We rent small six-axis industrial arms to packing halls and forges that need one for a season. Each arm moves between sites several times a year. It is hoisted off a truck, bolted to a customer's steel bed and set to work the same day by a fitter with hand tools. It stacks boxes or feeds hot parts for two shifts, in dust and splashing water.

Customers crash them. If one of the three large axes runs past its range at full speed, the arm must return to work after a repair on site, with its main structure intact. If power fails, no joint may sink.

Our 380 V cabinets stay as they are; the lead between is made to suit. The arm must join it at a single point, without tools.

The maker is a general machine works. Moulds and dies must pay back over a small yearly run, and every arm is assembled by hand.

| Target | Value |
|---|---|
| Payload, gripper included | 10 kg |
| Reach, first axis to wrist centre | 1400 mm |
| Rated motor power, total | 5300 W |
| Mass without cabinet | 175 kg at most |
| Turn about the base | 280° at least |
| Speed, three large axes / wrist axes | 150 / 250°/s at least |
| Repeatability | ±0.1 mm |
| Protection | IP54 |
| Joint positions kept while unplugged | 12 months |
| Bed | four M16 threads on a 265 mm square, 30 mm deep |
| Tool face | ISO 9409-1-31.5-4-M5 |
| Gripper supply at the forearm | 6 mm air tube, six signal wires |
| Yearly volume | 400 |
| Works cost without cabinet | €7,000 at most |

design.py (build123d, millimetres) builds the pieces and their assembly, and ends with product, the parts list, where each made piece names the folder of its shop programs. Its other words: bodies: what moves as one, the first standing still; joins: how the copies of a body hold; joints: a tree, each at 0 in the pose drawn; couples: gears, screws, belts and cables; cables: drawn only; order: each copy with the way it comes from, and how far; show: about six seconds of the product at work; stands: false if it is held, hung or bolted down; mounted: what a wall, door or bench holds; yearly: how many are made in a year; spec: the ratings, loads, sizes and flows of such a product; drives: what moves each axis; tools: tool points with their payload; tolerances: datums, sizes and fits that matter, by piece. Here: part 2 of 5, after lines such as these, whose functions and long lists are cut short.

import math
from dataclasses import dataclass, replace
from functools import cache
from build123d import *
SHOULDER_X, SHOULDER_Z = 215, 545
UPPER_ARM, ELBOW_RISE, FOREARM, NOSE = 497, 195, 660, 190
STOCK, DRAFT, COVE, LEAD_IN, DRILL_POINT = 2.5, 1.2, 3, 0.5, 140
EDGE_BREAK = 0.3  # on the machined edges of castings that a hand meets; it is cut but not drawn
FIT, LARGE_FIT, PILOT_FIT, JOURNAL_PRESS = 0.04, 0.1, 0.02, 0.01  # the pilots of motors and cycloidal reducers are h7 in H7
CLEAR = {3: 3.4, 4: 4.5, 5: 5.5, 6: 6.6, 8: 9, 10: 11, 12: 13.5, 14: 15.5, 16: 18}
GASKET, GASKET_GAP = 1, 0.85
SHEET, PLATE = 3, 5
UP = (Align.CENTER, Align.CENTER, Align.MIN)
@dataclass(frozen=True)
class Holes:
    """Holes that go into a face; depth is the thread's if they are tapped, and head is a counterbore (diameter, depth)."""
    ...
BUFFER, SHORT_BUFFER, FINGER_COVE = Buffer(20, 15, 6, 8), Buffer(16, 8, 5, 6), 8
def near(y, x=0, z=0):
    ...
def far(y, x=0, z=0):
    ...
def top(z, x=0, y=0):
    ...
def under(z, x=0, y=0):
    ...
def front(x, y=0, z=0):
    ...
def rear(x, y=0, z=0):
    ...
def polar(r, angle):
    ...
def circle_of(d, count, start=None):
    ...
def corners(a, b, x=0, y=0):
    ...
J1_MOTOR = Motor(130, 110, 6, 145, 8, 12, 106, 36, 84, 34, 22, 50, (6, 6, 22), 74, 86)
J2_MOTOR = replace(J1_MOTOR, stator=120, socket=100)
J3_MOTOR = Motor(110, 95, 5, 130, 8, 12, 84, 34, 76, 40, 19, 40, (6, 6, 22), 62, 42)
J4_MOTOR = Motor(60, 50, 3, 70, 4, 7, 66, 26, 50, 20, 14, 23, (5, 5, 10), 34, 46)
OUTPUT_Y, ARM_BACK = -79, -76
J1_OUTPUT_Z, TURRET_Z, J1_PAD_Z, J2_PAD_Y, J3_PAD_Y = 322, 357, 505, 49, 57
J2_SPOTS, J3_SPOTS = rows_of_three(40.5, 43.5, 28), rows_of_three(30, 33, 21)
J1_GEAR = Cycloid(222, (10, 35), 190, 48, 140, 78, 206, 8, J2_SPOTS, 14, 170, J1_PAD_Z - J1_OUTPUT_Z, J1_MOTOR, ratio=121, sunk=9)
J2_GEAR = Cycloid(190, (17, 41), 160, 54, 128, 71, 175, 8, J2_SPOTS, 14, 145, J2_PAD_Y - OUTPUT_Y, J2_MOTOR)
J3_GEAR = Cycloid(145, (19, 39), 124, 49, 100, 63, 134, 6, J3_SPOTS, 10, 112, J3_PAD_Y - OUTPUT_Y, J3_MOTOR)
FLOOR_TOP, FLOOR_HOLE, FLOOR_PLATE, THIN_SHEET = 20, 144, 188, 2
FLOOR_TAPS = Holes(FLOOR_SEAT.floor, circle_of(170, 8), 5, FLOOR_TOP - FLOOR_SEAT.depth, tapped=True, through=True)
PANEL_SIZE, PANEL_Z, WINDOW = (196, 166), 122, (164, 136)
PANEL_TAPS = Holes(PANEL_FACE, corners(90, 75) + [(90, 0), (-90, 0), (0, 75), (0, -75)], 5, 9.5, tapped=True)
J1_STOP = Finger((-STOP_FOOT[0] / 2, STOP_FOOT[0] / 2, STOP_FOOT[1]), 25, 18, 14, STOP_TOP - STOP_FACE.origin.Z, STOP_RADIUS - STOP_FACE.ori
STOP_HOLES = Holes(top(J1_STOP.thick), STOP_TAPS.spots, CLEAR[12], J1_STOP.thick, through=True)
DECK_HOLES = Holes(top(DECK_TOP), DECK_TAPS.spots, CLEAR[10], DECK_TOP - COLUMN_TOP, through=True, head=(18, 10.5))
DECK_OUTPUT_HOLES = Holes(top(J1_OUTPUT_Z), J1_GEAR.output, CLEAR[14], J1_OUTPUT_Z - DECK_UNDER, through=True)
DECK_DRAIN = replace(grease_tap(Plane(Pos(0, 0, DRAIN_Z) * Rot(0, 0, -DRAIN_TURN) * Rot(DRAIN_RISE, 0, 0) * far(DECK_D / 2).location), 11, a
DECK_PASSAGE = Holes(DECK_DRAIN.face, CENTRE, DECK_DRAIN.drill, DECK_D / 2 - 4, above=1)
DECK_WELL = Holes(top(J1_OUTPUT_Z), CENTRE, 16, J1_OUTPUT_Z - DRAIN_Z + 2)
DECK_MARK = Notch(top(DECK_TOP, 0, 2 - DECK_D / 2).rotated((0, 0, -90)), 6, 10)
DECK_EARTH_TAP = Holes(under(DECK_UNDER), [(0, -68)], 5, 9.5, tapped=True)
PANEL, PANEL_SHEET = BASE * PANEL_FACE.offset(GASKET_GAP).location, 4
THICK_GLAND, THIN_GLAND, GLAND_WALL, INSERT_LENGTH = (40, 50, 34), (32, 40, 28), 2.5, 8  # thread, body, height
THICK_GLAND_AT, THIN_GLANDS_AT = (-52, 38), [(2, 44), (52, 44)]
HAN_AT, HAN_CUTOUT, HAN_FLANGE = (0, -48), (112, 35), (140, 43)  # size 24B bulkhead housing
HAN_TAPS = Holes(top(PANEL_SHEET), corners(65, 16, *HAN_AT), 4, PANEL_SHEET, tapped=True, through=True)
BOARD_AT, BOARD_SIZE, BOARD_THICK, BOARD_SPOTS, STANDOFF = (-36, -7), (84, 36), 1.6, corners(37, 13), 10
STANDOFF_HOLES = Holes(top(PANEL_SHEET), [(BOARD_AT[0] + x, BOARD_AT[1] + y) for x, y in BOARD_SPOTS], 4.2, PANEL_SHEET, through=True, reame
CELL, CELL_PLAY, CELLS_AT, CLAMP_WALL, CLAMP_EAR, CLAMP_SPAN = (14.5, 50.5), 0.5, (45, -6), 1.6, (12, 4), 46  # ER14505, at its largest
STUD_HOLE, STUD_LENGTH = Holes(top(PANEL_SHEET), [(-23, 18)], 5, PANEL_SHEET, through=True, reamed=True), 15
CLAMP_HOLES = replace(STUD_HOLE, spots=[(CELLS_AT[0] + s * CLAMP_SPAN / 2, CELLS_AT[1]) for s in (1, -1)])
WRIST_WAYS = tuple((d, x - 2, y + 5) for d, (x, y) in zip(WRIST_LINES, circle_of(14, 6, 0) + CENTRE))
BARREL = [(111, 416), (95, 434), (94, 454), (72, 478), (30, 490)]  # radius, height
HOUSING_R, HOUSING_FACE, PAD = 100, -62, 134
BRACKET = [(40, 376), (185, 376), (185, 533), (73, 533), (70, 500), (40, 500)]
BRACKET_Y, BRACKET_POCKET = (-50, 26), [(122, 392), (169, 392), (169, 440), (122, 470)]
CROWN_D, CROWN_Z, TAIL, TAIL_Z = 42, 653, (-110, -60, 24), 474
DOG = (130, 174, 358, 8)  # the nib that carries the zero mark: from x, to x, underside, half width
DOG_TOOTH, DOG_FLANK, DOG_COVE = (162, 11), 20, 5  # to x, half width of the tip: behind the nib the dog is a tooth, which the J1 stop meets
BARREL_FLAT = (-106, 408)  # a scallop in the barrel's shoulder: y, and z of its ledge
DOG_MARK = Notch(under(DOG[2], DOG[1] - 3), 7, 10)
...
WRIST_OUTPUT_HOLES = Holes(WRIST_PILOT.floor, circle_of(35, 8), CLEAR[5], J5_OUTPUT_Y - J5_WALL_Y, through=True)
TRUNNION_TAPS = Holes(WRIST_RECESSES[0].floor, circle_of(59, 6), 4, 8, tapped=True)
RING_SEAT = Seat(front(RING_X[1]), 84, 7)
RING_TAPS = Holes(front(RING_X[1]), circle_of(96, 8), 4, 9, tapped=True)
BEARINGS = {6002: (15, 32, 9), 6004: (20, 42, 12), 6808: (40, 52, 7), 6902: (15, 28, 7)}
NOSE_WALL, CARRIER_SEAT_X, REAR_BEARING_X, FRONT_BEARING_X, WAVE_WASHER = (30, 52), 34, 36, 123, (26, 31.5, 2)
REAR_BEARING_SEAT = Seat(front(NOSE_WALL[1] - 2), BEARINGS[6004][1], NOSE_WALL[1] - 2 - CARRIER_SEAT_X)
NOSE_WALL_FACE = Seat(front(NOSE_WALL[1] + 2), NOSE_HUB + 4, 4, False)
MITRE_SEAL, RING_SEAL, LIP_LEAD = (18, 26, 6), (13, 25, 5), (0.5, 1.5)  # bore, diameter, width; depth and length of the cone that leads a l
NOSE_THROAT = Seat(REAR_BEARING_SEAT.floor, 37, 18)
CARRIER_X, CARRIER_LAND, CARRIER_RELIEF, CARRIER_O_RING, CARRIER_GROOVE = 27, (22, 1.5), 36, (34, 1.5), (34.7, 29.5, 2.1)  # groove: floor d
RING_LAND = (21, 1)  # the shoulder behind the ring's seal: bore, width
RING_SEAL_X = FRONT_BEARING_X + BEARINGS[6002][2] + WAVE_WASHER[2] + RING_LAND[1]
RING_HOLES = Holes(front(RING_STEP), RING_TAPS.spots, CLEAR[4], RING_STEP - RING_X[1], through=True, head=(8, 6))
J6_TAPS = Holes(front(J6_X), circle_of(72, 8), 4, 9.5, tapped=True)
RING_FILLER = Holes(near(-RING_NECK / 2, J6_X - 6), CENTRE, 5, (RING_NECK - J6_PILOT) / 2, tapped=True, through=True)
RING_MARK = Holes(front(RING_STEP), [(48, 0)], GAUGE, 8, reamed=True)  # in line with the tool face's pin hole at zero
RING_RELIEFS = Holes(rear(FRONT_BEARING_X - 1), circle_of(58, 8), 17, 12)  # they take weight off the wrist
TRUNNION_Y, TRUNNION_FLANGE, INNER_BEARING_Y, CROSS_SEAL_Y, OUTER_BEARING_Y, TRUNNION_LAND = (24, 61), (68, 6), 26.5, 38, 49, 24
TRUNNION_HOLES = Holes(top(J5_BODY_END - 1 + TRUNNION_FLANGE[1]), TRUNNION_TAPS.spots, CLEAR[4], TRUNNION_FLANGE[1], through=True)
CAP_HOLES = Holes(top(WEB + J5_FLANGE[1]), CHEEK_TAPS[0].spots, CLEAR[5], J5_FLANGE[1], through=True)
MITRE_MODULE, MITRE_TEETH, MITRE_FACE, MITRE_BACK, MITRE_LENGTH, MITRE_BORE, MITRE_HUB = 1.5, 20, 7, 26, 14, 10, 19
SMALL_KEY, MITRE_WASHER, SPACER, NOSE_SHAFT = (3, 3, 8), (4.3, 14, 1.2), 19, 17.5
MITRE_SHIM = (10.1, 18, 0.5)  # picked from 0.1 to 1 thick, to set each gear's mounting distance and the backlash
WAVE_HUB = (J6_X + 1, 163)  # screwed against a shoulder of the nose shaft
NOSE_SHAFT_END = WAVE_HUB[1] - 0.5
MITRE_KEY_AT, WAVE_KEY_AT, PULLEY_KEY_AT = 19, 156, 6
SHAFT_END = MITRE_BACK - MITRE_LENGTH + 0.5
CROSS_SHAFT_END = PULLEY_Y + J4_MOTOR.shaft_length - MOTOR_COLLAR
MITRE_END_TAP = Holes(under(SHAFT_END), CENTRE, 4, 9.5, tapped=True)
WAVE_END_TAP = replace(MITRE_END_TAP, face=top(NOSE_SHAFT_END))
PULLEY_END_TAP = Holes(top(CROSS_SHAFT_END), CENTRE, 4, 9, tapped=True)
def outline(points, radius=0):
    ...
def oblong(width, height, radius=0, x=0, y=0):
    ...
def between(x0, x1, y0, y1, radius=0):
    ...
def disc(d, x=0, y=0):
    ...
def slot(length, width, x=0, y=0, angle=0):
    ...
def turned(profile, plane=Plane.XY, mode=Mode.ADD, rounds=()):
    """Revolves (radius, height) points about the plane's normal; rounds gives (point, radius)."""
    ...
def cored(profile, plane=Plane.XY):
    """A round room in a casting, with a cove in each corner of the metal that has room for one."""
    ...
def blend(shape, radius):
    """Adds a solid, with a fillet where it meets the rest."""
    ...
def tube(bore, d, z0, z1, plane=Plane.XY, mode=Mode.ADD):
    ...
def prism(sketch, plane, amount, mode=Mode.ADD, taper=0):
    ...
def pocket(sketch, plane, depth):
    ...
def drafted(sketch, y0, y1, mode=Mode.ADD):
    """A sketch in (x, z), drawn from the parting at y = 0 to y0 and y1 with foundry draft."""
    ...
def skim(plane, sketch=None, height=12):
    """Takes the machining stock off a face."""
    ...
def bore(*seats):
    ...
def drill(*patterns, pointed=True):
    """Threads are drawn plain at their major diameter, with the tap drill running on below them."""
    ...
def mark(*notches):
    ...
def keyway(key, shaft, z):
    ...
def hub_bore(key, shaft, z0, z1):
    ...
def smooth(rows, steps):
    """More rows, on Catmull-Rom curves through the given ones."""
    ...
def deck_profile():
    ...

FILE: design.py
def make_deck():
    with BuildPart() as part:
        turned(deck_profile())
        drill(DECK_HOLES, DECK_OUTPUT_HOLES, DECK_WELL, DECK_PASSAGE, DECK_DRAIN, DECK_EARTH_TAP)
        mark(DECK_MARK)
    return part.part


def finger_outline(stop):
    (x0, x1, high), root, head = stop.foot, stop.root / 2, stop.head / 2
    side = [(root, high / 2), *[(head, stop.top - SHORT_BUFFER.d - 2)] * (root != head), (head, stop.top)]
    with BuildSketch() as sketch:
        add(outline([(x0, high / 2), (x0, -high / 2), (x1, -high / 2), (x1, high / 2), *side, *[(-x, y) for x, y in side[::-1]]]))
        fillet([v for v in sketch.vertices() if v.Y < high / 2 + 1], FINGER_COVE)
    return sketch.sketch


def make_j1_stop():
    """The turret's dog meets a buffer on either side of its head, two degrees past the range. The finger holds the drive's peak (8 kN);
    hit at full speed it bends at 12 to 19 kN, half of what breaks the dog, takes up 365 J of arm and rotor in 25 mm, and is then renewed."""
    with BuildPart() as part:
        extrude(finger_outline(J1_STOP), J1_STOP.thick)
        drill(STOP_HOLES, J1_STOP.buffer_tap)
    return part.part


def panel_outline():
    with BuildSketch() as sketch:
        RectangleRounded(*PANEL_SIZE, 8)
        with Locations(PANEL_TAPS.spots):
            Circle(CLEAR[5] / 2, mode=Mode.SUBTRACT)
        with Locations(THICK_GLAND_AT):
            Circle(THICK_GLAND[0] / 2 + 0.25, mode=Mode.SUBTRACT)
        with Locations(THIN_GLANDS_AT):
            Circle(THIN_GLAND[0] / 2 + 0.25, mode=Mode.SUBTRACT)
        with Locations(HAN_AT):
            RectangleRounded(*HAN_CUTOUT, 2, mode=Mode.SUBTRACT)
    return sketch.sketch


def make_connector_panel():
    with BuildPart() as part:
        extrude(panel_outline(), PANEL_SHEET)
        drill(HAN_TAPS, CLAMP_HOLES, STUD_HOLE, STANDOFF_HOLES)
    return part.part


def gasket_outline(outer, inner, spots, screw):
    with BuildSketch() as sketch:
        add(outer)
        add(inner, mode=Mode.SUBTRACT)
        with Locations(spots):
            Circle(CLEAR[screw] / 2, mode=Mode.SUBTRACT)
    return sketch.sketch


def panel_gasket_outline():
    return gasket_outline(oblong(*PANEL_SIZE, 8), oblong(*WINDOW, 14), PANEL_TAPS.spots, 5)


def make_panel_gasket():
    with BuildPart() as part:
        extrude(panel_gasket_outline(), GASKET)
    return part.part


def floor_plate_outline():
    with BuildSketch() as sketch:
        Circle(FLOOR_PLATE / 2)
        with Locations(FLOOR_TAPS.spots):
            Circle(CLEAR[5] / 2, mode=Mode.SUBTRACT)
    return sketch.sketch


def make_floor_plate():
    with BuildPart() as part:
        extrude(floor_plate_outline(), THIN_SHEET)
    return part.part


def floor_gasket_outline():
    return gasket_outline(disc(FLOOR_PLATE), disc(FLOOR_HOLE + 4), FLOOR_TAPS.spots, 5)


def make_floor_gasket():
    with BuildPart() as part:
        extrude(floor_gasket_outline(), GASKET)
    return part.part


def make_cell_clamp():
    """An insulating hood that holds the two cells against the panel."""
    (d, length), t = CELL, CLAMP_WALL
    room, high = (2 * d + CELL_PLAY, length + CELL_PLAY), d + CELL_PLAY / 2
    with BuildPart() as part:
        extrude(oblong(room[0] + 2 * t, room[1] + 2 * t, t), high + t)
        fillet(part.edges().group_by(Axis.Z)[-1], 1)
        extrude(slot(CLAMP_SPAN + CLAMP_EAR[0], CLAMP_EAR[0]), CLAMP_EAR[1])
        prism(oblong(*room), Plane.XY, high, Mode.SUBTRACT)
        for x, y in corners(d / 2, length / 2):
            prism(oblong(3, 4 * t, 0, x, y), top(d / 4), d, Mode.SUBTRACT)
        drill(Holes(top(CLAMP_EAR[1]), [(CLAMP_SPAN / 2, 0), (-CLAMP_SPAN / 2, 0)], CLEAR[5], CLAMP_EAR[1], through=True))
    return part.part


def make_battery_board():
    with BuildPart() as part:
        with BuildSketch():
            RectangleRounded(*BOARD_SIZE, 2)
            with Locations(BOARD_SPOTS):
                Circle(1.6, mode=Mode.SUBTRACT)
        extrude(amount=BOARD_THICK)
    return part.part


# ---------------------------------------------------------------- turret
@cache
def turret_body():
    """The casting's outside, parted through the first axis."""
    half, (x0, x1, low, dog), (rib, rib_top) = PAD / 2, DOG, SHOULDER_MARK_RIB
    with BuildPart() as pad:
        drafted(between(-half - 1, half + 1, 440, J1_PAD_Z + STOCK + 1.5), -half, half)
        prism(outline(circle_of(2 * math.sqrt(2) * 84, 4, 0)), top(430), 100, Mode.INTERSECT)
    with BuildPart() as crown:
        tube(0, CROWN_D, SHOULDER_Z, CROWN_Z + 10, top(0, SHOULDER_X))
        drafted(between(SHOULDER_X - 40, SHOULDER_X + 40, 600, CROWN_Z + STOCK + 0.5), -30, 30, Mode.INTERSECT)
    with BuildPart() as motor_pad:
        drafted(oblong(PAD + 1, PAD + 1, 16, SHOULDER_X, SHOULDER_Z), 0, J2_PAD_Y + STOCK)
    with BuildPart() as housing:
        r, y = HOUSING_R, HOUSING_FACE - STOCK
        turned([(0, y), (r - 1.2, y), (r + 0.2, 0), (r - 0.2, 14), (78, 30), (0, 30)], far(0, SHOULDER_X, SHOULDER_Z), rounds=[((r - 0.2, 14), 14)])
        blend(motor_pad.part, 5)
        add(crown.part)
    with BuildPart() as tooth:
        (end, tip), rise = DOG_TOOTH, BRACKET[0][1] + 10 - low
        root = tip + rise * math.tan(math.radians(DOG_FLANK))
        drafted(between(x0, end, low, low + rise, 3), -root, root)
        prism(outline([(-tip, low), (tip, low), (root, low + rise), (-root, low + rise)]), front(x0), end - x0, Mode.INTERSECT)
    with BuildPart() as bracket:
        drafted(outline(BRACKET, 8), *BRACKET_Y)
        fillet(bracket.edges().group_by(Axis.Y)[0], 6)
        fillet(bracket.edges().group_by(Axis.Y)[-1], 4)
        blend(tooth.part, DOG_COVE)
    with BuildPart() as part:
        turned([(0, TURRET_Z - 10), (BARREL[0][0], TURRET_Z - 10), *BARREL, (0, BARREL[-1][1])], Plane.XY.rotated((0, 0, 90)), rounds=[(corner, 12) for corner in BARREL[:-1]])
        flat, ledge = BARREL_FLAT
        prism(outline([(flat, ledge), (flat, ledge + 30), (flat - 8, ledge + 30), (flat - 8, ledge - 4)]), front(-45), 90, Mode.SUBTRACT)
        blend(bracket.part, 6)
        blend(housing.part, 5)
        drafted(between(-150, 340, TURRET_Z - STOCK - 2.4, 680), -115, 115, Mode.INTERSECT)
        add(pad.part)
        drafted(between(x0 + 10, x1, low, BRACKET[0][1] + 10, 3), -dog, dog)
        drafted(between(SHOULDER_X - rib / 2, SHOULDER_X + rib / 2, SHOULDER_Z + HOUSING_R - 8, SHOULDER_Z + rib_top, 2), HOUSING_FACE - STOCK, 0)
        drafted(between(TAIL[0], TAIL[1], 425, TAIL_Z + STOCK, 6), -TAIL[2], TAIL[2])
        prism(outline([(x, -z) for x, z in BRACKET_POCKET], 8), far(BRACKET_Y[1]), 0.5 - BRACKET_Y[1], Mode.SUBTRACT, taper=4)
    return part.part


def gear_room(gear, seats_end, belly=()):
    """Section of the cored room round a reducer and its input gear, in the reducer's own frame; a belly thins the wall behind the screws."""
    pilot, room, wall = gear.pilot / 2 - STOCK, gear.carrier / 2 + 4, gear.motor_z - SEAL_DEPTH - SEAL_WALL
    shoulder, well = gear.pilot_end + 0.2 - STOCK, gear.motor_z - SEAL_DEPTH + STOCK
    roof = [(room, belly[0][1] - 6), *belly, (SEAL_BOSS / 2, wall)] if belly else [(room, wall - 7), (room - 7, wall)]
    return [*seats_end, (pilot, shoulder), (room, shoulder), *roof, (19, wall), (19, well), (29, well), (29, gear.motor_z + 6), (0, gear.motor_z + 6)]


def recessed_room(gear, face, belly=()):
    r, floor, start = gear.d / 2 - STOCK, gear.flange[1] - STOCK, face - OUTPUT_Y - 6
    return gear_room(gear, [(0, start), (r, start), (r, floor), (gear.pilot / 2 - STOCK, floor)], belly)


@cache
def turret_rooms():
    with BuildPart() as first:
        start = J1_GEAR.flange[1] - 6
        cored(gear_room(J1_GEAR, [(0, start), (J1_GEAR.pilot / 2 - STOCK, start)], J1_BELLY), top(J1_OUTPUT_Z))
    with BuildPart() as second:
        cored(recessed_room(J2_GEAR, HOUSING_FACE), far(OUTPUT_Y, SHOULDER_X, SHOULDER_Z))
    return [first.part, second.part]


def j1_pad_seat():
    return between(-90, PAD / 2 + 2, -90, 90, 10.5)


def tail_seat():
    return between(TAIL[0] - 20, -PAD / 2 - 4, -TAIL[2] - 16, TAIL[2] + 16, 10.5)


def make_turret():
    with BuildPart() as part:
        add(turret_body())
        add(turret_rooms(), mode=Mode.SUBTRACT)
        skim(under(TURRET_Z), disc(2 * BARREL[0][0] + 14))
        skim(J1_PAD, j1_pad_seat())
        skim(top(TAIL_Z), tail_seat(), 4)
        skim(top(CROWN_Z))
        skim(J2_RECESS.face, disc(2 * SHOULDER_MARK_RIB[1] + 2))
        skim(J2_PAD, oblong(PAD + 6, PAD + 6))
        bore(J1_CASE_SEAT, J2_RECESS, J2_CASE_SEAT, *motor_seats(J1_PAD, J1_MOTOR), *motor_seats(J2_PAD, J2_MOTOR))
        drill(J1_CASE_TAPS, J2_CASE_TAPS, motor_taps(J1_PAD, J1_MOTOR), motor_taps(J2_PAD, J2_MOTOR), TAIL_TAPS, J1_FILLER, J1_NIPPLE_TAP, J2_FILLER)
        mark(DOG_MARK, SHOULDER_MARK)
    return part.part


# The bracket's tongues: origin where the bend ends, x down the tongues, z out of their upper face.
TONGUE_FRAME = top(TAIL_Z - STRIP_RADIUS, STRIP_X[1]).location * Rot(0, -STRIP_BEND, 0) * Pos(0, 0, STRIP_RADIUS) * Rot(0, 0, 180)


def strip_outline():
    (x0, x1), half, waist = STRIP_X, STRIP_WIDTH / 2, STRIP_WAIST / 2
    side = [(x0, half), (x0 - 34, half), (x0 - 70, waist), (x1, waist)]
    with BuildSketch() as sketch:
        add(outline(side + [(x, -y) for x, y in side[::-1]]))
        fillet(sketch.vertices().group_by(Axis.X)[-1], 5)
        with Locations(TAIL_TAPS.spots):
            Circle(CLEAR[8] / 2, mode=Mode.SUBTRACT)
    return sketch.sketch


def crossbar_outline():
    """Past the bend: a crossbar, from which a tongue runs along each conduit."""
    half = TONGUE[1] / 2
    with BuildSketch() as sketch:
        add(between(0, CROSSBAR[1], -STRIP_WAIST / 2, STRIP_WAIST / 2))
        add(between(*CROSSBAR, -TONGUES[-1][0] - half, -TONGUES[0][0] + half))
        for y, _ in TONGUES:
            add(between(CROSSBAR[0], TONGUE[0], -y - half, -y + half))
        fillet([v for v in sketch.vertices() if v.X > 1], 1.5)
    return sketch.sketch


def make_conduit_bracket():
    with BuildPart() as part:
        prism(strip_outline(), top(TAIL_Z), STRIP_THICK)
        revolve(rear(STRIP_X[1], 0, TAIL_Z + STRIP_THICK / 2) * oblong(STRIP_WAIST, STRIP_THICK), Axis((STRIP_X[1], 0, TAIL_Z - STRIP_RADIUS), (0, -1, 0)), STRIP_BEND)
        prism(crossbar_outline(), Plane(TONGUE_FRAME), STRIP_THICK)
    return part.part


# ---------------------------------------------------------------- upper arm
def arm_flank(z, edge, shoulder, back, face):
    """From the back face, with draft, round into the outer face."""
    run = shoulder - edge
    return Edge.make_bezier((edge, back, z), (edge + math.copysign(0.8, run), back + (face - back) * 0.8, z), (edge + run * 0.25, face, z), (shoulder, face, z))


def arm_section(z, x0, x1, a, b, face, back):
    return Wire([arm_flank(z, x0, a, back, face), Edge.make_line((a, face, z), (b, face, z)), arm_flank(z, x1, b, back, face), Edge.make_line((x1, back, z), (x0, back, z))])


@cache
def arm_body():
    """The casting's outside, drawn from its flat back."""
    back = ARM_BACK + STOCK
    with BuildPart() as part:
        add(Solid.make_loft([arm_section(*row, back) for row in smooth(ARM_ROWS, 2)]))
        for (z, _, r, _, flat, face), way in ((ARM_ROWS[0], 1), (ARM_ROWS[-1], -1)):
            half = Face(Wire([arm_flank(z, r, flat, back, face), *Wire.make_polygon([(flat, face, z), (0, face, z), (0, back, z), (r, back, z)], close=False).edges()]))
            revolve(half, Axis((0, 0, z), (0, way, 0)), 180)
        for z in ARM_PADS:
            prism(slot(*ARM_PAD_SIZE, CONDUIT_X, z), near(ARM_PAD_Y + 6), 6 + STOCK, taper=8)
    return part.part


def mouth_outline(z, mouth):
    """The opening over a joint's screws, narrowing to the cable tunnel."""
    r, ends = mouth
    a, b, c = [(x, along) for along, x in ends]
    way = math.copysign(1, a[1] - z)

    def tangent(point, side):
        reach = math.hypot(point[0], point[1] - z)
        x, along = polar(r, math.degrees(math.atan2(point[1] - z, point[0]) + side * way * math.acos(r / reach)))
        return x, z + along

    with BuildSketch() as sketch:
        with BuildLine():
            Polyline(tangent(a, -1), a, b, c, tangent(c, 1))
            ThreePointArc(tangent(c, 1), (0, z - way * r), tangent(a, -1))
        make_face()
        fillet([v for v in sketch.vertices() if min(math.dist((v.X, v.Y), p) for p in (a, b, c)) < 0.01], 10)
    face = sketch.sketch.face()
    return face if face.normal_at().Z > 0 else -face


def arm_mouths():
    return [mouth_outline(0, SHOULDER_MOUTH), mouth_outline(UPPER_ARM, ELBOW_MOUTH)]


def tunnel_row(z, x0, x1, a, b, face):
    roof = face + ARM_WALL - 1
    if TUNNEL_WAIST[0] <= z <= TUNNEL_WAIST[1]:
        return z, x0 + ARM_WALL + 2, x1 - ARM_WALL - 2, a + 3, b - 3, roof
    return z, x0 + ARCH_WALL, x1 - ARCH_WALL, CONDUIT_X - ARCH_CROWN / 2, CONDUIT_X + ARCH_CROWN / 2, roof


@cache
def arm_room():
    inner = [row for row in smooth([tunnel_row(*row) for row in ARM_ROWS], 2) if TUNNEL_Z[0] <= row[0] <= TUNNEL_Z[1]]
    with BuildPart() as part:
        add(Solid.make_loft([arm_section(*row, ARM_FLOOR) for row in inner]))
        for mouth in arm_mouths():
            prism(mouth, near(ARM_FLOOR), 60)
        for z, d, face in ARM_HUBS:
            rise = ARM_FLOOR - face + STOCK
            turned([(0, -1), (d / 2 + 1, -1), (d / 2 - rise, rise), (0, rise)], near(ARM_FLOOR, 0, z), Mode.SUBTRACT)
        prism(disc(ARM_EARTH_BOSS + 1), Plane(ARM_EARTH_TAP.places(-3)[0]), 3 + STOCK, Mode.SUBTRACT, 4)
    return part.part


def make_upper_arm():
    with BuildPart() as part:
        add(arm_body())
        add(arm_room(), mode=Mode.SUBTRACT)
        skim(far(ARM_BACK))
        skim(near(ARM_PAD_Y))
        bore(*ARM_PILOTS, *ARM_FLOORS)
        drill(HOLDER_FACES, pointed=False)
        drill(*ARM_HOLES, *ARM_DRAINS, ARM_PAD_TAPS, HOLDER_HOLES, BLOCK_TAPS, J3_STOP_TAPS, ARM_EARTH_TAP, ARM_MARKS)
    return part.part


def shoulder_plate_outline():
    with BuildSketch() as sketch:
        with BuildLine():
            Line((50, 41), (22, 44))
            ThreePointArc((22, 44), (26, 0), (22, -44))
            Line((22, -44), (50, -41))
            ThreePointArc((50, -41), (59, 0), (50, 41))
        make_face()
        fillet(sketch.vertices(), 7)
        with Locations(J2_SPOTS[:3]):
            Circle(CLEAR[14] / 2, mode=Mode.SUBTRACT)
        add(disc(12, 57, -19), mode=Mode.SUBTRACT)
    face = sketch.sketch.face()
    return face if face.normal_at().Z > 0 else -face


def elbow_plate_outline():
    with BuildSketch() as sketch:
        add(between(17, 44, -35, 35, 2))
        with Locations(J3_SPOTS[:3]):
            Circle(CLEAR[10] / 2, mode=Mode.SUBTRACT)
    return sketch.sketch


def make_shoulder_washer_plate():
    with BuildPart() as part:
        extrude(shoulder_plate_outline(), SHEET)
    return part.part


def make_elbow_washer_plate():
    with BuildPart() as part:
        extrude(elbow_plate_outline(), SHEET)
    return part.part


def block_outline():
    """A core for two screws, and on either side a web that turns up into a leg."""
    (half, high), (core, core_top) = (BLOCK_SIZE[0] / 2, BLOCK_SIZE[1]), (BLOCK_CORE[0] / 2, BLOCK_CORE[1])
    side = [(half, 0), (half, high), (half - BLOCK_TIP, high), (half - BLOCK_WEB, BLOCK_WEB), (core, BLOCK_WEB), (core, core_top)]
    with BuildSketch() as sketch:
        add(outline(side + [(-x, y) for x, y in side[::-1]]))
        fillet(sketch.vertices().group_by(Axis.Y)[1], BLOCK_THROAT)
        fillet(sketch.vertices().group_by(Axis.Y)[0], BLOCK_HEEL)
    return sketch.sketch


def make_stop_block():
    """It holds the peak of J2's drive (8 kN). Hit at full speed, a leg folds inward at 16 to 23 kN and with its buffer takes up 310 J of arm, rotor and weight in 14 mm; the block is then renewed."""
    with BuildPart() as part:
        extrude(block_outline(), BLOCK_SIZE[2])
        drill(BLOCK_HOLES, *BLOCK_BUFFER_TAPS)
    return part.part


def make_j3_stop():
    """It holds the peak of J3's drive (4 kN). Hit at full speed it bends at 7 to 11 kN, half of what breaks a lug, with its buffer takes up 125 J of forearm, rotor and weight in 13 mm, and is then renewed."""
    with BuildPart() as part:
        extrude(finger_outline(J3_STOP), J3_STOP.thick)
        drill(J3_STOP_HOLES, J3_STOP.buffer_tap)
    return part.part


# ---------------------------------------------------------------- elbow
def elbow_section(x0, z0, x1, z1, half, full):
    back, ahead = Vector(x0, 0, z0), Vector(x1, 0, z1)
    middle, radius = (back + ahead) / 2, (back - ahead) / 2
    points = [middle + (radius * c + Vector(0, half * s, 0)) * (abs(c) ** full + abs(s) ** full) ** (-1 / full) for c, s in circle_of(2, 24, 127.5)]
    return Wire([Edge.make_spline(points, periodic=True, parameters=list(range(25)))])

@cache
def elbow_loft(wall=0):
    """The skin that housing and cover share; with a wall, the room inside it."""
    rows, sections = smooth(ELBOW_ROWS, 2), []
    for k, (x0, z0, x1, z1, half, full) in enumerate(rows):
        a, b = rows[max(k - 1, 0)], rows[min(k + 1, len(rows) - 1)]
        behind, ahead = (Vector(b[i + 1] - a[i + 1], a[i] - b[i]).normalized() * wall for i in (0, 2))
        sections.append(elbow_section(x0 + behind.X, z0 + behind.Y, x1 - ahead.X, z1 - ahead.Y, half - wall, full))
    return Solid.make_loft(sections)


def seam_outline(shift=0, reach=150):
    """The side of the seam on which the cover lies, in (x, z); shift moves the seam toward the cover."""
    x, z = SEAM_X - shift, SEAM_Z + shift * math.tan(math.radians(SEAM_SLANT / 2))
    return outline([(x, z), (x, z + 85), (x - reach, z + 85), (x - reach, z - reach)])


def lug_outline(corners, r):
    """A stop lug, with a cove on either side where it leaves a barrel of this radius."""
    with BuildSketch() as sketch:
        add([outline(corners, 2), disc(2 * r).rotate(Axis.Z, 180)])
        fillet([v for v in sketch.vertices() if v.X > 0 and abs(math.hypot(v.X, v.Y) - r) < 0.01], LUG_COVE)
        add(between(60, 120, -50, 50), mode=Mode.INTERSECT)
    return sketch.sketch


@cache
def elbow_body():
    """The casting's outside, parted through the fourth axis, with the cover's place still filled."""
    with BuildPart() as lip:
        turned([(0, J4_FACE - 14), (J4_LIP / 2 - 4, J4_FACE - 14), (J4_LIP / 2, J4_FACE - 7), (J4_LIP / 2, J4_FACE + 8), (0, J4_FACE + 8)], front(0, 0, ELBOW_RISE))
        drafted(between(100, J4_FACE + STOCK + 1.3, 100, 300), -70, 70, Mode.INTERSECT)
    with BuildPart() as lug:
        (x, heel), tip = LUG_HEEL, J3_LUG[1][0]
        prism(lug_outline(J3_LUG, ELBOW_R - 0.3), near(heel), heel - J3_LUG_Y[0], taper=DRAFT)
        prism(outline([(x, heel), (tip + 1, J3_LUG_Y[1]), (tip + 1, heel)]), top(-50), 100, Mode.SUBTRACT)
    with BuildPart() as part:
        y0, y1 = ELBOW_FACE - STOCK, J3_PAD_Y + STOCK
        turned([(0, y0), (ELBOW_R - 0.8, y0), (ELBOW_R + 0.7, 0), (ELBOW_R - 0.6, y1), (0, y1)], far(0).rotated((0, -90, 0)))
        blend(elbow_loft(), 5)
        add(lip.part)
        pad = Pos(GLAND_X, GLAND_Z) * Rot(0, 0, SEAM_SLANT) * oblong(GLAND_FLANGE[0] + 6, GLAND_FLANGE[1] + 5, 7)
        drafted(pad, -GLAND_Y - STOCK, 0)
        at = FAR_GLAND_TAP.face.origin
        drafted(disc(THIN_GLAND[1] + 4, at.X, at.Z), 0, at.Y + STOCK)
        drafted(outline(NAME_PAD, 3), NAME_PAD_Y, 0)
        turned([(0, -2), (7, -2), (6, 1), (0, 1)], near(NAME_PAD_Y, 100, 235))
        add(lug.part)
        drafted(Rot(0, 0, BACK_LUG_TURN) * lug_outline(BACK_LUG, ELBOW_R + 0.4), J3_LUG_Y[0], 0)
    return part.part


@cache
def elbow_rooms():
    with BuildPart() as housing:
        add(elbow_loft(ELBOW_WALL))
        tube(0, 2 * (ELBOW_R - ELBOW_WALL), -80, 80, far(0), Mode.SUBTRACT)
        prism(oblong(*J4_FLAT[:2], 4), top(J4_FLAT[2]), 12)
        prism(oblong(200, 200), front(BULKHEAD_X, 0, ELBOW_RISE), 80, Mode.SUBTRACT)
        for side in (1, -1):  # ribs for the motor plate
            prism(oblong(40, 24, 5, side * 51), front(J4_PLATE_TAPS.face.origin.X - STOCK, 0, ELBOW_RISE), 60, Mode.SUBTRACT)
        for t, y in COVER_SPOTS:  # screw bosses
            prism(slot(40, 13, t, y + math.copysign(13.5, y), 90), SEAM.offset(8), -23, Mode.SUBTRACT)
        for x, y in PLUG_PLATE_TAPS.spots:  # bosses under the roof
            prism(slot(30, PLUG_PLATE_BOSS[0], x, y + 15 - PLUG_PLATE_BOSS[0] / 2, 90), PLUG_PLATE.offset(STOCK + 2), -STOCK - 2 - PLUG_PLATE_BOSS[1], Mode.SUBTRACT)
        r, floor = J4_CASE / 2 - STOCK, J4_CASE_X[0] + STOCK
        cored([(0, BULKHEAD_X - 2), (J4_BACK / 2 - 2, BULKHEAD_X - 2), (J4_BACK / 2 - 2, floor), (r, floor), (r, J4_FACE + 6), (0, J4_FACE + 6)], front(0, 0, ELBOW_RISE))
    with BuildPart() as barrel:
        cored(recessed_room(J3_GEAR, ELBOW_FACE, J3_BELLY), far(OUTPUT_Y))
    return [housing.part, barrel.part]


def make_elbow_housing():
    with BuildPart() as part:
        add(elbow_body())
        prism(seam_outline(), near(100), 200, Mode.SUBTRACT)
        add(elbow_rooms(), mode=Mode.SUBTRACT)
        skim(J3_RECESS.face, disc(2 * ELBOW_R + 4))
        skim(J3_PAD, disc(2 * ELBOW_R + 4))
        skim(J4_RECESS.face)
        skim(GLAND_FACE, oblong(90, 70))
        skim(FAR_GLAND_TAP.face, disc(50))
        skim(J4_PLATE_TAPS.face, oblong(*J4_PLATE_SEAT, 6.5), 70)
        bore(J3_RECESS, J3_CASE_SEAT, *motor_seats(J3_PAD, J3_MOTOR), J4_RECESS, J4_CLEARANCE, GLAND_HOLE)
        drill(J3_CASE_TAPS, motor_taps(J3_PAD, J3_MOTOR), J3_FILLER, J4_CASE_TAPS, J4_PLATE_TAPS, GLAND_TAPS, FAR_GLAND_TAP, ELBOW_COVER_TAPS, PLUG_PLATE_TAPS)
        mark(ELBOW_MARK, LIP_MARK)
    return part.part


@cache
def elbow_cover_room():
    with BuildPart() as part:
        add(elbow_loft(ELBOW_COVER_WALL))
        for t, y in COVER_SPOTS:
            prism(slot(40, 16, t, y + math.copysign(12, y), 90), SEAM.offset(-8), 60, Mode.SUBTRACT)
    return part.part


def elbow_cover_notches():
    return [slot(30, 9, t, y + math.copysign(10.5, y), 90) for t, y in COVER_SPOTS]


def make_elbow_cover():
    """Sealed to the housing with flange sealant."""
    with BuildPart() as part:
        add(elbow_loft())
        prism(seam_outline(), near(100), 200, Mode.INTERSECT)
        add(elbow_cover_room(), mode=Mode.SUBTRACT)
        for notch in elbow_cover_notches():
            skim(ELBOW_COVER_HOLES.face, notch, 50)
        drill(replace(ELBOW_COVER_HOLES, head=None, above=0))
    return part.part


def plug_plate_outline():
    with BuildSketch() as sketch:
        add(outline(PLUG_PLATE_SIDE + [(-x, y) for x, y in PLUG_PLATE_SIDE[::-1]], 3))
        Circle((AIR_FITTING[0] + PANEL_PLAY) / 2, mode=Mode.SUBTRACT)
        with Locations(PLUG_PLATE_TAPS.spots):
            Circle(CLEAR[4] / 2, mode=Mode.SUBTRACT)
        with Locations(ELBOW_SOCKETS):
            RectangleRounded(*(v + 2 * PANEL_PLAY for v in SOCKET_NOSE[:2]), 1, mode=Mode.SUBTRACT)
            with Locations(SOCKET_FLANGE_TAPS.spots):
                Circle(CLEAR[3] / 2, mode=Mode.SUBTRACT)
    return sketch.sketch


def make_plug_plate():
    """The sockets go in from the side of their leads, wired. For a new J4 belt the plugs and the air tube are drawn, and the plate is unscrewed and passed through the belt."""
    with BuildPart() as part:
        extrude(plug_plate_outline(), SHEET)
    return part.part


# ---------------------------------------------------------------- forearm
def neck_section(x, wide, high):
    """Flat sides, and a top and bottom that fall away from the parting."""
    fall = wide * math.tan(math.radians(2))
    return Wire.make_polygon([(x, y, z) for y, z in ((wide, high - fall), (0, high), (-wide, high - fall), (-wide, fall - high), (0, -high), (wide, fall - high))])


@cache
def neck_body():
    """The casting's outside: a tube that swells into a cross, with a notch for each joint screw."""
    flange_x, (d, rim) = JOINT_X - JOINT_FLANGE - STOCK, NECK_FLANGE
    with BuildPart() as cross:
        add(Solid.make_loft([neck_section(*NECK_TAPER), neck_section(flange_x + 2, FORK_HALF - 0.5, FORK_HIGH + 0.5)], ruled=True))
        for sy, sz in corners(1, 1):
            notch = [(sy * y, sz * z) for y, z in ((NECK_NOTCH[0], NECK_NOTCH[1] + 0.5), (100, NECK_NOTCH[1] - 1.5), (100, 100), (NECK_NOTCH[0], 100))]
            prism(outline(notch, 8), front(NECK_TAPER[0]), 200, Mode.SUBTRACT)
    with BuildPart() as flange:
        drafted(between(flange_x - 1.4, JOINT_X + 10, -FORK_HIGH - 1.4, FORK_HIGH + 1.4), -FORK_HALF, FORK_HALF)
        prism(oblong(2 * FORK_HALF + 0.01, 2 * FORK_HIGH + 3, 7), front(flange_x - 5), 40, Mode.INTERSECT)
    with BuildPart() as part:
        turned([(0, NECK_X - 8), (d / 2, NECK_X - 8), (d / 2, rim - 2), (NECK_R, rim + 2), (NECK_R, flange_x + 3), (0, flange_x + 3)], front(0), rounds=[((d / 2, rim - 2), 2), ((NECK_R, rim + 2), 4)])
        drafted(between(NECK_X - 8, rim - 2, -73, -50, 2), -7, 7)  # zero mark
        add([cross.part, flange.part])
        drafted(between(NECK_X - STOCK - 1.4, JOINT_X + SPIGOT + STOCK, -90, 90), -75, 75, Mode.INTERSECT)
    return part.part


@cache
def neck_room():
    r, floor, mouth, end = NECK_R - NECK_WALL, NECK_FLOOR + STOCK, NECK_MOUTH / 2, JOINT_X - JOINT_FLANGE
    with BuildPart() as part:
        turned([(0, NECK_X - 6), (15, NECK_X - 6), (15, floor), (r, floor), (r, end - 1), (mouth, end + 5), (mouth, JOINT_X + 10), (0, JOINT_X + 10)], front(0), rounds=[((r, floor), 3)])
        for rows in NECK_RECESSES:
            recess = Solid.make_loft([(front(x) * oblong(wide, high, 6)).face().outer_wire() for x, wide, high in rows], ruled=True)
            add(recess.fillet(COVE, recess.edges().group_by(Axis.X)[-1]))
    return part.part


def make_forearm_neck():
    r, end = (JOINT_PILOT - LARGE_FIT) / 2, JOINT_X + SPIGOT
    with BuildPart() as part:
        add(neck_body())
        add(neck_room(), mode=Mode.SUBTRACT)
        skim(NECK_PILOT.face)
        turned([(0, end), (r - LEAD_IN, end), (r, end - LEAD_IN), (r, JOINT_X), (120, JOINT_X), (120, end + 10), (0, end + 10)], front(0), Mode.SUBTRACT)
        bore(NECK_PILOT, NECK_THROAT)
        drill(NECK_SPOT_FACES, NECK_JOINT_FACES, pointed=False)
        drill(NECK_OUTPUT_HOLES, NECK_JOINT_HOLES, NECK_PIN)
        mark(NECK_MARK)
    return part.part


def fork_side(x, half, corner=0):
    """From x to a round end about the fifth axis."""
    with BuildSketch() as sketch:
        add(between(x, FOREARM, -half, half))
        add(disc(2 * half, FOREARM))
        if corner:
            fillet(sketch.vertices().group_by(Axis.X)[0], corner)
    return sketch.sketch


def fork_rim():
    """Inside the rim on which a cover seals; it swells round each screw."""
    with BuildSketch() as sketch:
        add(fork_side(COVER_X + RIM, FORK_HIGH - RIM))
        with Locations(SIDE_SPOTS):
            Circle(SIDE_BOSS / 2, mode=Mode.SUBTRACT)
        for x, y in SIDE_SPOTS[:2]:
            add(between(COVER_X, x, y - SIDE_BOSS / 2, y + SIDE_BOSS / 2), mode=Mode.SUBTRACT)
        fillet([v for v in sketch.vertices() if abs(v.X - FOREARM) > 1 and all(abs(v.X - x) > 0.1 for x, _ in SIDE_SPOTS[:2])], COVE)
    return sketch.sketch


@cache
def fork_body():
    """The casting's outside, with the room between the cheeks still filled."""
    side, high = FORK_HALF + STOCK, FORK_HIGH + 1.4
    with BuildPart() as part:
        drafted(fork_side(JOINT_X - STOCK - 1.4, high), -side, side)
        for x0, x1, z, half in (FORK_LUG, FORK_PLAQUE, (BOX_X[0] - BOX_EAR[0] - 1, BOX_X[1] + BOX_EAR[0] + 1, BOX_Z + STOCK + 1, BOX_HALF + 1)):
            drafted(between(x0, x1, FORK_HIGH - 8, z + 0.5, 2), -half, half)
        for x0, x1, z in (FORK_MARK, FORK_TOP_PAD):
            drafted(between(x0, x1, FORK_HIGH - 8, z + 1, 2), -FORK_HALF + 6, 0)
        for web in (near(-side), far(side)):
            with BuildPart(mode=Mode.PRIVATE) as recess:
                prism(fork_rim(), web, WEB + STOCK - side)
                draft(recess.faces().filter_by(Axis.Y, reverse=True), web, -3)
            add(recess.part, mode=Mode.SUBTRACT)
    return part.part


def fork_gap():
    return between(BAY_X[1] + FORK_WALL, FOREARM + 90, -90, 90)


@cache
def fork_room():
    x0, x1, half = BAY_WINDOW
    with BuildPart() as part:
        for wide, high, length in ((2 * CHEEK, 2 * BAY_HIGH, BAY_X[1] - BAY_X[0]), BAY_MOUTH):
            room = Solid.extrude((front(BAY_X[0]) * oblong(wide, high, 5)).face(), Vector(length, 0, 0))
            ends = room.edges().group_by(Axis.X)
            add(room.fillet(COVE, ends[0] + ends[-1]))
        prism(between(x0, x1, -half, half, 6), near(WEB + STOCK + 1), 2 * (WEB + STOCK + 1))
        tube(0, FORK_THROAT, JOINT_X - 6, BAY_X[0] + COVE + 1, front(0))
    return part.part


def fork_pocket():
    return fork_side(POCKET_X, POCKET_HALF, 8.5)


def make_wrist_fork():
    with BuildPart() as part:
        add(fork_body())
        add(fork_room(), mode=Mode.SUBTRACT)
        prism(fork_gap(), near(CHEEK), 2 * CHEEK, Mode.SUBTRACT)
        skim(FORK_PILOT.face)
        skim(BOX_TAPS.face, between(BOX_X[0] - 24, BOX_X[1] + 24, -70, 70))
        for side in SIDES:
            skim(side)
            pocket(fork_pocket(), side, FORK_HALF - WEB)
        bore(FORK_PILOT, *CHEEK_BORES)
        drill(FORK_TAPS, FORK_PIN, *SIDE_TAPS, *CHEEK_TAPS, *MOTOR_PLATE_TAPS, SOCKET_BAR_TAPS, FORK_EARTH_TAP, FORK_TOP_TAP, BOX_TAPS, BOX_WAY)
        mark(FORK_NOTCH)
    return part.part


def make_socket_bar():
    """The sockets go in from the side of their leads, wired, and a nut holds each."""
    with BuildPart() as part:
        Box(*SOCKET_BAR, align=UP)
        drill(SOCKET_BAR_HOLES, WRIST_SOCKET_HOLES)
    return part.part


def grommet_outline():
    with BuildSketch() as sketch:
        Circle(JOINT_PILOT / 2 - 0.3)
        for (d, _, _), spot in zip(WRIST_WAYS, GROMMET_WAYS):
            add([disc(d - GROMMET_GRIP, *spot), slot(*GROMMET_SLIT, *spot)], mode=Mode.SUBTRACT)
    return sketch.sketch


def make_lead_grommet():
    """Squeezed between neck and fork, it seals their joint and grips the leads, so that J4 twists them in the neck; the wired sockets and the earth lug are pushed through its slits."""
    with BuildPart() as part:
        extrude(grommet_outline(), GROMMET)
    return part.part


def cover_dome(wall, start):
    """The side cover above z = start: a low edge, a broad bevel and a flat crown."""
    slant = wall * 0.2
    levels = [(start, COVER_X + wall, FORK_HIGH - wall + 0.1, 3), (COVER_EDGE - wall * 0.6, COVER_X + wall + 0.3, FORK_HIGH - wall - 0.2, 3),
              (COVER_HEIGHT - wall, COVER_X + 28 + slant, COVER_FLAT - slant, 12)]
    with BuildPart() as part:
        add(Solid.make_loft([(top(z) * fork_side(x, half, corner)).face().outer_wire() for z, x, half, corner in levels], ruled=True))
        fillet(part.edges().group_by(Axis.Z)[-1], 20 - wall)
    return part.part


@cache
def side_cover_casting():
    with BuildPart() as room:
        add(cover_dome(COVER_WALL, -STOCK))
        for place in SIDE_COVER_HOLES.places(-COVER_LEDGE - STOCK):
            turned([(0, 0), (7.2, 0), (8, 16), (0, 16)], Plane(place), Mode.SUBTRACT)
    with BuildPart() as part:
        add(cover_dome(0, -STOCK))
        add(room.part, mode=Mode.SUBTRACT)
    return part.part


def side_cover_notches():
    return [slot(21, 9, x + 6 * (y == 0), y + math.copysign(6, y) * (y != 0), 90 * (y != 0)) for x, y in SIDE_SPOTS]


def make_side_cover():
    with BuildPart() as part:
        add(side_cover_casting())
        skim(under(0))
        for notch in side_cover_notches():
            skim(SIDE_COVER_HOLES.face, notch, COVER_HEIGHT)
        drill(SIDE_COVER_HOLES)
    return part.part


def side_gasket_outline():
    return gasket_outline(fork_side(COVER_X, FORK_HIGH, 3), fork_rim(), SIDE_SPOTS, 4)


def make_side_gasket():
    with BuildPart() as part:
        extrude(side_gasket_outline(), GASKET)
    return part.part


def box_arch():
    with BuildSketch() as sketch:
        add(between(-BOX_HALF, BOX_HALF, 0, BOX_HEIGHT))
        fillet(sketch.vertices().group_by(Axis.Y)[-1], BOX_CORNER)
    return sketch.sketch


def box_foot():
    return between(BOX_X[0] - BOX_EAR[0], BOX_X[1] + BOX_EAR[0], -BOX_HALF, BOX_HALF)


def box_room():
    return oblong(*BOX_ROOM[:2], 6.5, sum(BOX_X) / 2)


def outlet_window():
    return oblong(*OUTLET_WINDOW, 6.5)


def make_outlet_box():
    with BuildPart() as part:
        prism(box_arch(), front(BOX_X[0]), BOX_X[1] - BOX_X[0])
        extrude(box_foot(), BOX_EAR[1])
        prism(box_room(), Plane.XY, BOX_ROOM[2], Mode.SUBTRACT)
        pocket(outlet_window(), OUTLET_FACE, BOX_WALL + 1)
        drill(BOX_HOLES, OUTLET_TAPS)
    return part.part


def outlet_plate_outline():
    with BuildSketch() as sketch:
        RectangleRounded(*OUTLET_PLATE, 4)
        with Locations(OUTLET_TAPS.spots):
            Circle(CLEAR[3] / 2, mode=Mode.SUBTRACT)
        for spot, size in zip(OUTLETS, (SIGNAL_NUT[0], AIR_FITTING[0])):
            add(disc(size + PANEL_PLAY, *spot), mode=Mode.SUBTRACT)
    return sketch.sketch


def make_outlet_plate():
    """The box's lid. Lead and tube are drawn out through the window and made fast to it; their slack goes back into the fork."""
    with BuildPart() as part:
        extrude(outlet_plate_outline(), SHEET)
    return part.part


def outlet_gasket_outline():
    return gasket_outline(oblong(*OUTLET_PLATE, 4), outlet_window(), OUTLET_TAPS.spots, 3)


def make_outlet_gasket():
    with BuildPart() as part:
        extrude(outlet_gasket_outline(), GASKET)
    return part.part


def box_gasket_outline():
    with BuildSketch() as sketch:
        add(gasket_outline(box_foot(), box_room(), [(sum(BOX_X) / 2, 0)], 4))
        for x, y in BOX_SPOTS:
            add(slot(16, CLEAR[4], x + math.copysign(5.75, x - BOX_X[0]), y), mode=Mode.SUBTRACT)
    return sketch.sketch


def make_box_gasket():
    with BuildPart() as part:
        extrude(box_gasket_outline(), GASKET)
    return part.part


# ---------------------------------------------------------------- wrist
@cache
def wrist_body():
    """The casting's outside: a barrel about the fifth axis and a flanged nose."""
    side, (x0, x1), r = WRIST_HALF + STOCK, RING_X, RING_D / 2
    with BuildPart() as part:
        turned([(0, 0), (NOSE_R, 0), (NOSE_R, x0 - 2), (r, x0 + 1), (r, x1 + 8), (0, x1 + 8)], front(0), rounds=[((NOSE_R, x0 - 2), 3), ((r, x0 + 1), 2)])
        drafted(between(-10, x1 + STOCK + 1.2, -70, 70), -60, 60, Mode.INTERSECT)
        drafted(disc(2 * WRIST_R + 1), -side, side)
        drafted(between(WRIST_BAR[0], WRIST_BAR[1], 40, WRIST_BAR[2], 3), -WRIST_HALF + 2, 20)  # zero mark
    return part.part


@cache
def wrist_rooms():
    """A close room for the mitre gears; a dry one round it opens through two windows into the nose, and a web between them carries the rear bearing's hub."""
    r, boss, side, floor = WRIST_R - WRIST_WALL, WRIST_RECESSES[0].d / 2 + WRIST_WALL, WRIST_HALF - WRIST_WALL, J5_WALL_Y - STOCK
    inner, hub, web, mouth, wall = NOSE_R - WRIST_WALL, NOSE_HUB / 2, NOSE_WEB + WRIST_WALL, RING_SEAT.d / 2 - STOCK, MITRE_ROOM / 2 + MITRE_ROOM_WALL
    with BuildPart() as nose:
        cored([(0, 15), (16, 15), (16, NOSE_WALL[1]), (hub, NOSE_WALL[1]), (hub, web), (inner, web), (inner, RING_X[0]), (mouth, RING_X[0] + 2), (mouth, RING_X[1] + 6), (0, RING_X[1] + 6)], front(0))
        for s in (1, -1):
            prism(outline([(0, s * side), (WRIST_FLAT + 2, s * side), (WRIST_FLAT + 14, s * NOSE_R), (0, s * NOSE_R)]), top(-NOSE_R), 2 * NOSE_R, Mode.SUBTRACT)
    with BuildPart() as barrel:
        half = [(wall, floor), (boss, floor), (boss, side), (r, side)]
        section = [(x, -y) for x, y in half] + half[::-1]
        turned(section, far(0), rounds=[(corner, COVE) for corner in section if (corner[0], abs(corner[1])) != (boss, floor)])
        prism(oblong(200, 200), front(NOSE_WEB), 40, Mode.SUBTRACT)
        tube(0, NOSE_HUB - 6, 0, NOSE_WEB, front(0), Mode.SUBTRACT)
        for port in GEAR_PORTS:
            tube(0, PORT_BOSS, -WRIST_R, 0, port.face, Mode.SUBTRACT)
        for s in (1, -1):
            prism(slot(*CORE_WINDOW, 0, s * (hub + CORE_WINDOW[1] / 2 + 1)), front(NOSE_WEB - 12), WRIST_WALL + 16)
        cored([(0, -floor), (MITRE_ROOM / 2, -floor), (MITRE_ROOM / 2, floor), (21, floor), (21, J5_BODY_END + 2), (34, J5_BODY_END + 2), (34, WRIST_HALF + 6), (0, WRIST_HALF + 6)], near(0))
        add(nose.part)
    return barrel.part


def make_wrist_body():
    with BuildPart() as part:
        add(wrist_body())
        add(wrist_rooms(), mode=Mode.SUBTRACT)
        skim(RING_SEAT.face)
        for recess in WRIST_RECESSES:
            skim(recess.face, disc(2 * WRIST_FLAT))
        bore(*WRIST_RECESSES, WRIST_PILOT, TRUNNION_GROOVE, WRIST_CROSS_BORE, WRIST_HEAD_SEAT, RING_SEAT, NOSE_WALL_FACE, REAR_BEARING_SEAT, NOSE_THROAT)
        drill(WRIST_OUTPUT_HOLES, TRUNNION_TAPS, RING_TAPS, *GEAR_PASSAGES, *GEAR_PORTS)
        mark(WRIST_NOTCH)
    return part.part


def ring_outside():
    pilot, r, neck, x, c = (RING_SEAT.d - FIT) / 2, RING_D / 2, RING_NECK / 2, RING_X[1], LEAD_IN
    return [(pilot - c, x - 5), (pilot, x - 5 + c), (pilot, x), (r - EDGE_BREAK, x), (r, x + EDGE_BREAK), (r, RING_STEP - c), (r - c, RING_STEP), (neck, RING_STEP), (neck, J6_X - c), (neck - c, J6_X)]


def ring_inside():
    seat, pilot, shoulder, c = BEARINGS[6002][1] / 2, J6_PILOT / 2, FRONT_BEARING_X + BEARINGS[6002][2] + WAVE_WASHER[2], LEAD_IN
    recess, floor, seal, land, room = RING_SEAT.d / 2 - 4, FRONT_BEARING_X - 1, RING_SEAL[1] / 2, RING_LAND[0] / 2, RING_SEAL_X + RING_SEAL[2]
    return [(pilot + c, J6_X), (pilot, J6_X - c), (pilot, room), (seal + c, room), (seal, room - c), (seal, RING_SEAL_X), (land, RING_SEAL_X), (land, shoulder),
            (seat, shoulder), (seat, floor + c), (seat + c, floor), (recess, floor), (recess, RING_X[1] - 5)]


def make_wrist_ring():
    with BuildPart() as part:
        turned(ring_outside() + ring_inside(), front(0))
        drill(RING_HOLES, J6_TAPS, RING_FILLER, RING_MARK)
        drill(RING_RELIEFS, pointed=False)
    return part.part


def journal(number):
    """The diameter on which a bearing's inner ring is pressed."""
    return BEARINGS[number][0] + JOURNAL_PRESS


def trunnion_outside():
    (y0, y1), (d, thick), seat, c = TRUNNION_Y, TRUNNION_FLANGE, J5_BODY_END - 1, LEAD_IN
    pilot, r = (WRIST_CROSS_BORE.d - FIT) / 2, journal(6808) / 2
    return [(pilot - c, y0), (pilot, y0 + c), (pilot, seat), (d / 2, seat), (d / 2, seat + thick), (r + 1.5, seat + thick), (r + 1.5, OUTER_BEARING_Y), (r, OUTER_BEARING_Y), (r, y1 - c), (r - c, y1)]


def trunnion_inside():
    """From the pulley's side: seats for a bearing with its wave washer and for the seal, a land that stops the seal and takes the gear's thrust, and the inner bearing's seat."""
    (y0, y1), c, land = TRUNNION_Y, LEAD_IN, TRUNNION_LAND / 2
    outer, seal, inner = BEARINGS[6002][1] / 2, MITRE_SEAL[1] / 2, BEARINGS[6902][1] / 2
    floor, shoulder = OUTER_BEARING_Y - WAVE_WASHER[2], INNER_BEARING_Y + BEARINGS[6902][2]
    return [(outer + c, y1), (outer, y1 - c), (outer, floor), (seal + c, floor), (seal, floor - 3 * c), (seal, CROSS_SEAL_Y), (land, CROSS_SEAL_Y), (land, shoulder), (inner, shoulder), (inner, y0 + c), (inner + c, y0)]


def make_trunnion():
    with BuildPart() as part:
        turned(trunnion_outside() + trunnion_inside())
        drill(TRUNNION_HOLES)
    return part.part


def carrier_outside():
    r, flange, c = (NOSE_THROAT.d - FIT) / 2, (REAR_BEARING_SEAT.d - 4 * LARGE_FIT) / 2, LEAD_IN
    return [(r - c, CARRIER_X), (r, CARRIER_X + c), (r, CARRIER_SEAT_X), (flange, CARRIER_SEAT_X), (flange, REAR_BEARING_X)]

def carrier_inside():
    seal, land, relief, c = MITRE_SEAL[1] / 2, CARRIER_LAND[0] / 2, CARRIER_RELIEF / 2, LEAD_IN
    shoulder = CARRIER_X + MITRE_SEAL[2]
    return [(relief, REAR_BEARING_X), (relief, shoulder + CARRIER_LAND[1]), (land, shoulder + CARRIER_LAND[1]), (land, shoulder), (seal, shoulder), (seal, CARRIER_X + c), (seal + c, CARRIER_X)]


def make_seal_carrier():
    """Its seal is pressed to the shoulder on the bench. It lies under the rear bearing's outer ring, and comes out with the nose shaft when the gear is shimmed."""
    floor, x, width = CARRIER_GROOVE
    with BuildPart() as part:
        turned(carrier_outside() + carrier_inside())
        tube(floor, NOSE_THROAT.d, x, x + width, mode=Mode.SUBTRACT)
    return part.part


def cap_outside():
    pilot, (d, thick), c = (CHEEK_BORES[0].d - FIT) / 2, J5_FLANGE, LEAD_IN
    return [(pilot - c, CHEEK + 1), (pilot, CHEEK + 1 + c), (pilot, WEB), (d / 2, WEB), (d / 2, WEB + thick)]


def cap_inside():
    r, end, c = BEARINGS[6808][1] / 2, OUTER_BEARING_Y + BEARINGS[6808][2] + 0.3, LEAD_IN
    return [(r - 1.5, WEB + J5_FLANGE[1]), (r - 1.5, end), (r, end), (r, CHEEK + 1 + c), (r + c, CHEEK + 1)]


def make_bearing_cap():
    with BuildPart() as part:
        turned(cap_outside() + cap_inside())
        drill(CAP_HOLES)
    return part.part


SEAL_LANDS = (MITRE_SEAL[0], RING_SEAL[0])  # induction hardened and plunge ground


def shaft_profile(start, steps):
    """A stepped shaft from (diameter, end) steps, with a lead-in on each step that something is pushed over; a seal's land has a slender one."""
    points, widest = [], max(range(len(steps)), key=lambda k: steps[k][0])
    for k, (d, end) in enumerate(steps):
        c, length = LIP_LEAD if d in SEAL_LANDS else (0.3, 0.3)
        points += [(d / 2 - c, start), (d / 2, start + length)] if k <= widest else [(d / 2, start)]
        points += [(d / 2, end - length), (d / 2 - c, end)] if k > widest else [(d / 2, end)]
        start = end
    return points


def cross_shaft_profile():
    return shaft_profile(SHAFT_END, [(MITRE_BORE - 0.02, INNER_BEARING_Y + 0.5), (journal(6902), INNER_BEARING_Y + BEARINGS[6902][2]), (MITRE_SEAL[0], OUTER_BEARING_Y), (journal(6002), PULLEY_Y - 0.5),
                                     (J4_MOTOR.shaft - 0.02, CROSS_SHAFT_END)])


def nose_shaft_profile():
    collar = REAR_BEARING_X + BEARINGS[6004][2]
    return shaft_profile(SHAFT_END, [(MITRE_BORE - 0.02, MITRE_BACK + MITRE_SHIM[2]), (MITRE_SEAL[0], REAR_BEARING_X - 0.5), (journal(6004), collar), (25, collar + 4), (NOSE_SHAFT, FRONT_BEARING_X),
                                     (journal(6002), RING_SEAL_X - 1), (RING_SEAL[0], WAVE_HUB[0]), (MITRE_BORE - 0.02, NOSE_SHAFT_END)])


CROSS_SHAFT_KEYS = [(SMALL_KEY, MITRE_BORE, MITRE_KEY_AT), (J4_MOTOR.key, J4_MOTOR.shaft, PULLEY_Y + PULLEY_KEY_AT)]
NOSE_SHAFT_KEYS = [(SMALL_KEY, MITRE_BORE, MITRE_KEY_AT), (SMALL_KEY, MITRE_BORE, WAVE_KEY_AT)]


def make_cross_shaft():
    with BuildPart() as part:
        turned([(0, SHAFT_END), *cross_shaft_profile(), (0, CROSS_SHAFT_END)])
        for key in CROSS_SHAFT_KEYS:
            keyway(*key)
        drill(MITRE_END_TAP, PULLEY_END_TAP)
    return part.part


def make_nose_shaft():
    with BuildPart() as part:
        turned([(0, SHAFT_END), *nose_shaft_profile(), (0, NOSE_SHAFT_END)])
        for key in NOSE_SHAFT_KEYS:
            keyway(*key)
        drill(MITRE_END_TAP, WAVE_END_TAP)
    return part.part


SPACER_BORE, SPACER_LENGTH = 15.2, PULLEY_Y - OUTER_BEARING_Y - BEARINGS[6002][2]


def make_pulley_spacer():
    with BuildPart() as part:
        tube(SPACER_BORE, SPACER, 0, SPACER_LENGTH)
    return part.part


# ---------------------------------------------------------------- belt drives
def tip_radius(teeth):
    return teeth * BELT_PITCH / math.tau - PITCH_LINE


def groove_radius(teeth):
    """Where the middle of a round-bottomed groove lies."""
    return tip_radius(teeth) - GROOVE_DEPTH + GROOVE / 2


def cut_teeth(teeth, z0, z1):
    with BuildSketch(top(z0)) as grooves:
        with PolarLocations(groove_radius(teeth) + 2, teeth):
            SlotCenterToCenter(4, GROOVE)
    extrude(grooves.sketch, z1 - z0, mode=Mode.SUBTRACT)


def pulley_outside():
    (d, thick), r = PULLEY_FLANGE, tip_radius(PULLEY_TEETH)
    return [(d / 2, 0), (d / 2, thick), (r, thick), (r, PULLEY_LENGTH)]


def make_pulley():
    """HTD 5M; the end washer is its second flange."""
    r = J4_MOTOR.shaft / 2
    with BuildPart() as part:
        turned(pulley_outside() + [(r, PULLEY_LENGTH), (r, LEAD_IN), (r + LEAD_IN, 0)])
        hub_bore(J4_MOTOR.key, J4_MOTOR.shaft, 0, PULLEY_LENGTH)
        cut_teeth(PULLEY_TEETH, PULLEY_FLANGE[1], PULLEY_LENGTH)
    return part.part


def end_washer_outline():
    with BuildSketch() as sketch:
        Circle(PULLEY_FLANGE[0] / 2)
        Circle(CLEAR[4] / 2, mode=Mode.SUBTRACT)
    return sketch.sketch


def make_end_washer():
    with BuildPart() as part:
        extrude(end_washer_outline(), END_WASHER)
    return part.part


TOOTH_WIDTH = PULLEY_LENGTH - PULLEY_FLANGE[1]


def hollow_pulley_outside():
    r, (d, thick) = tip_radius(HOLLOW_TEETH), HOLLOW_FLANGE
    return [(r, 0), (r, TOOTH_WIDTH), (d / 2, TOOTH_WIDTH), (d / 2, TOOTH_WIDTH + thick), (HOLLOW_HUB / 2, TOOTH_WIDTH + thick), (HOLLOW_HUB / 2, HOLLOW_LENGTH)]
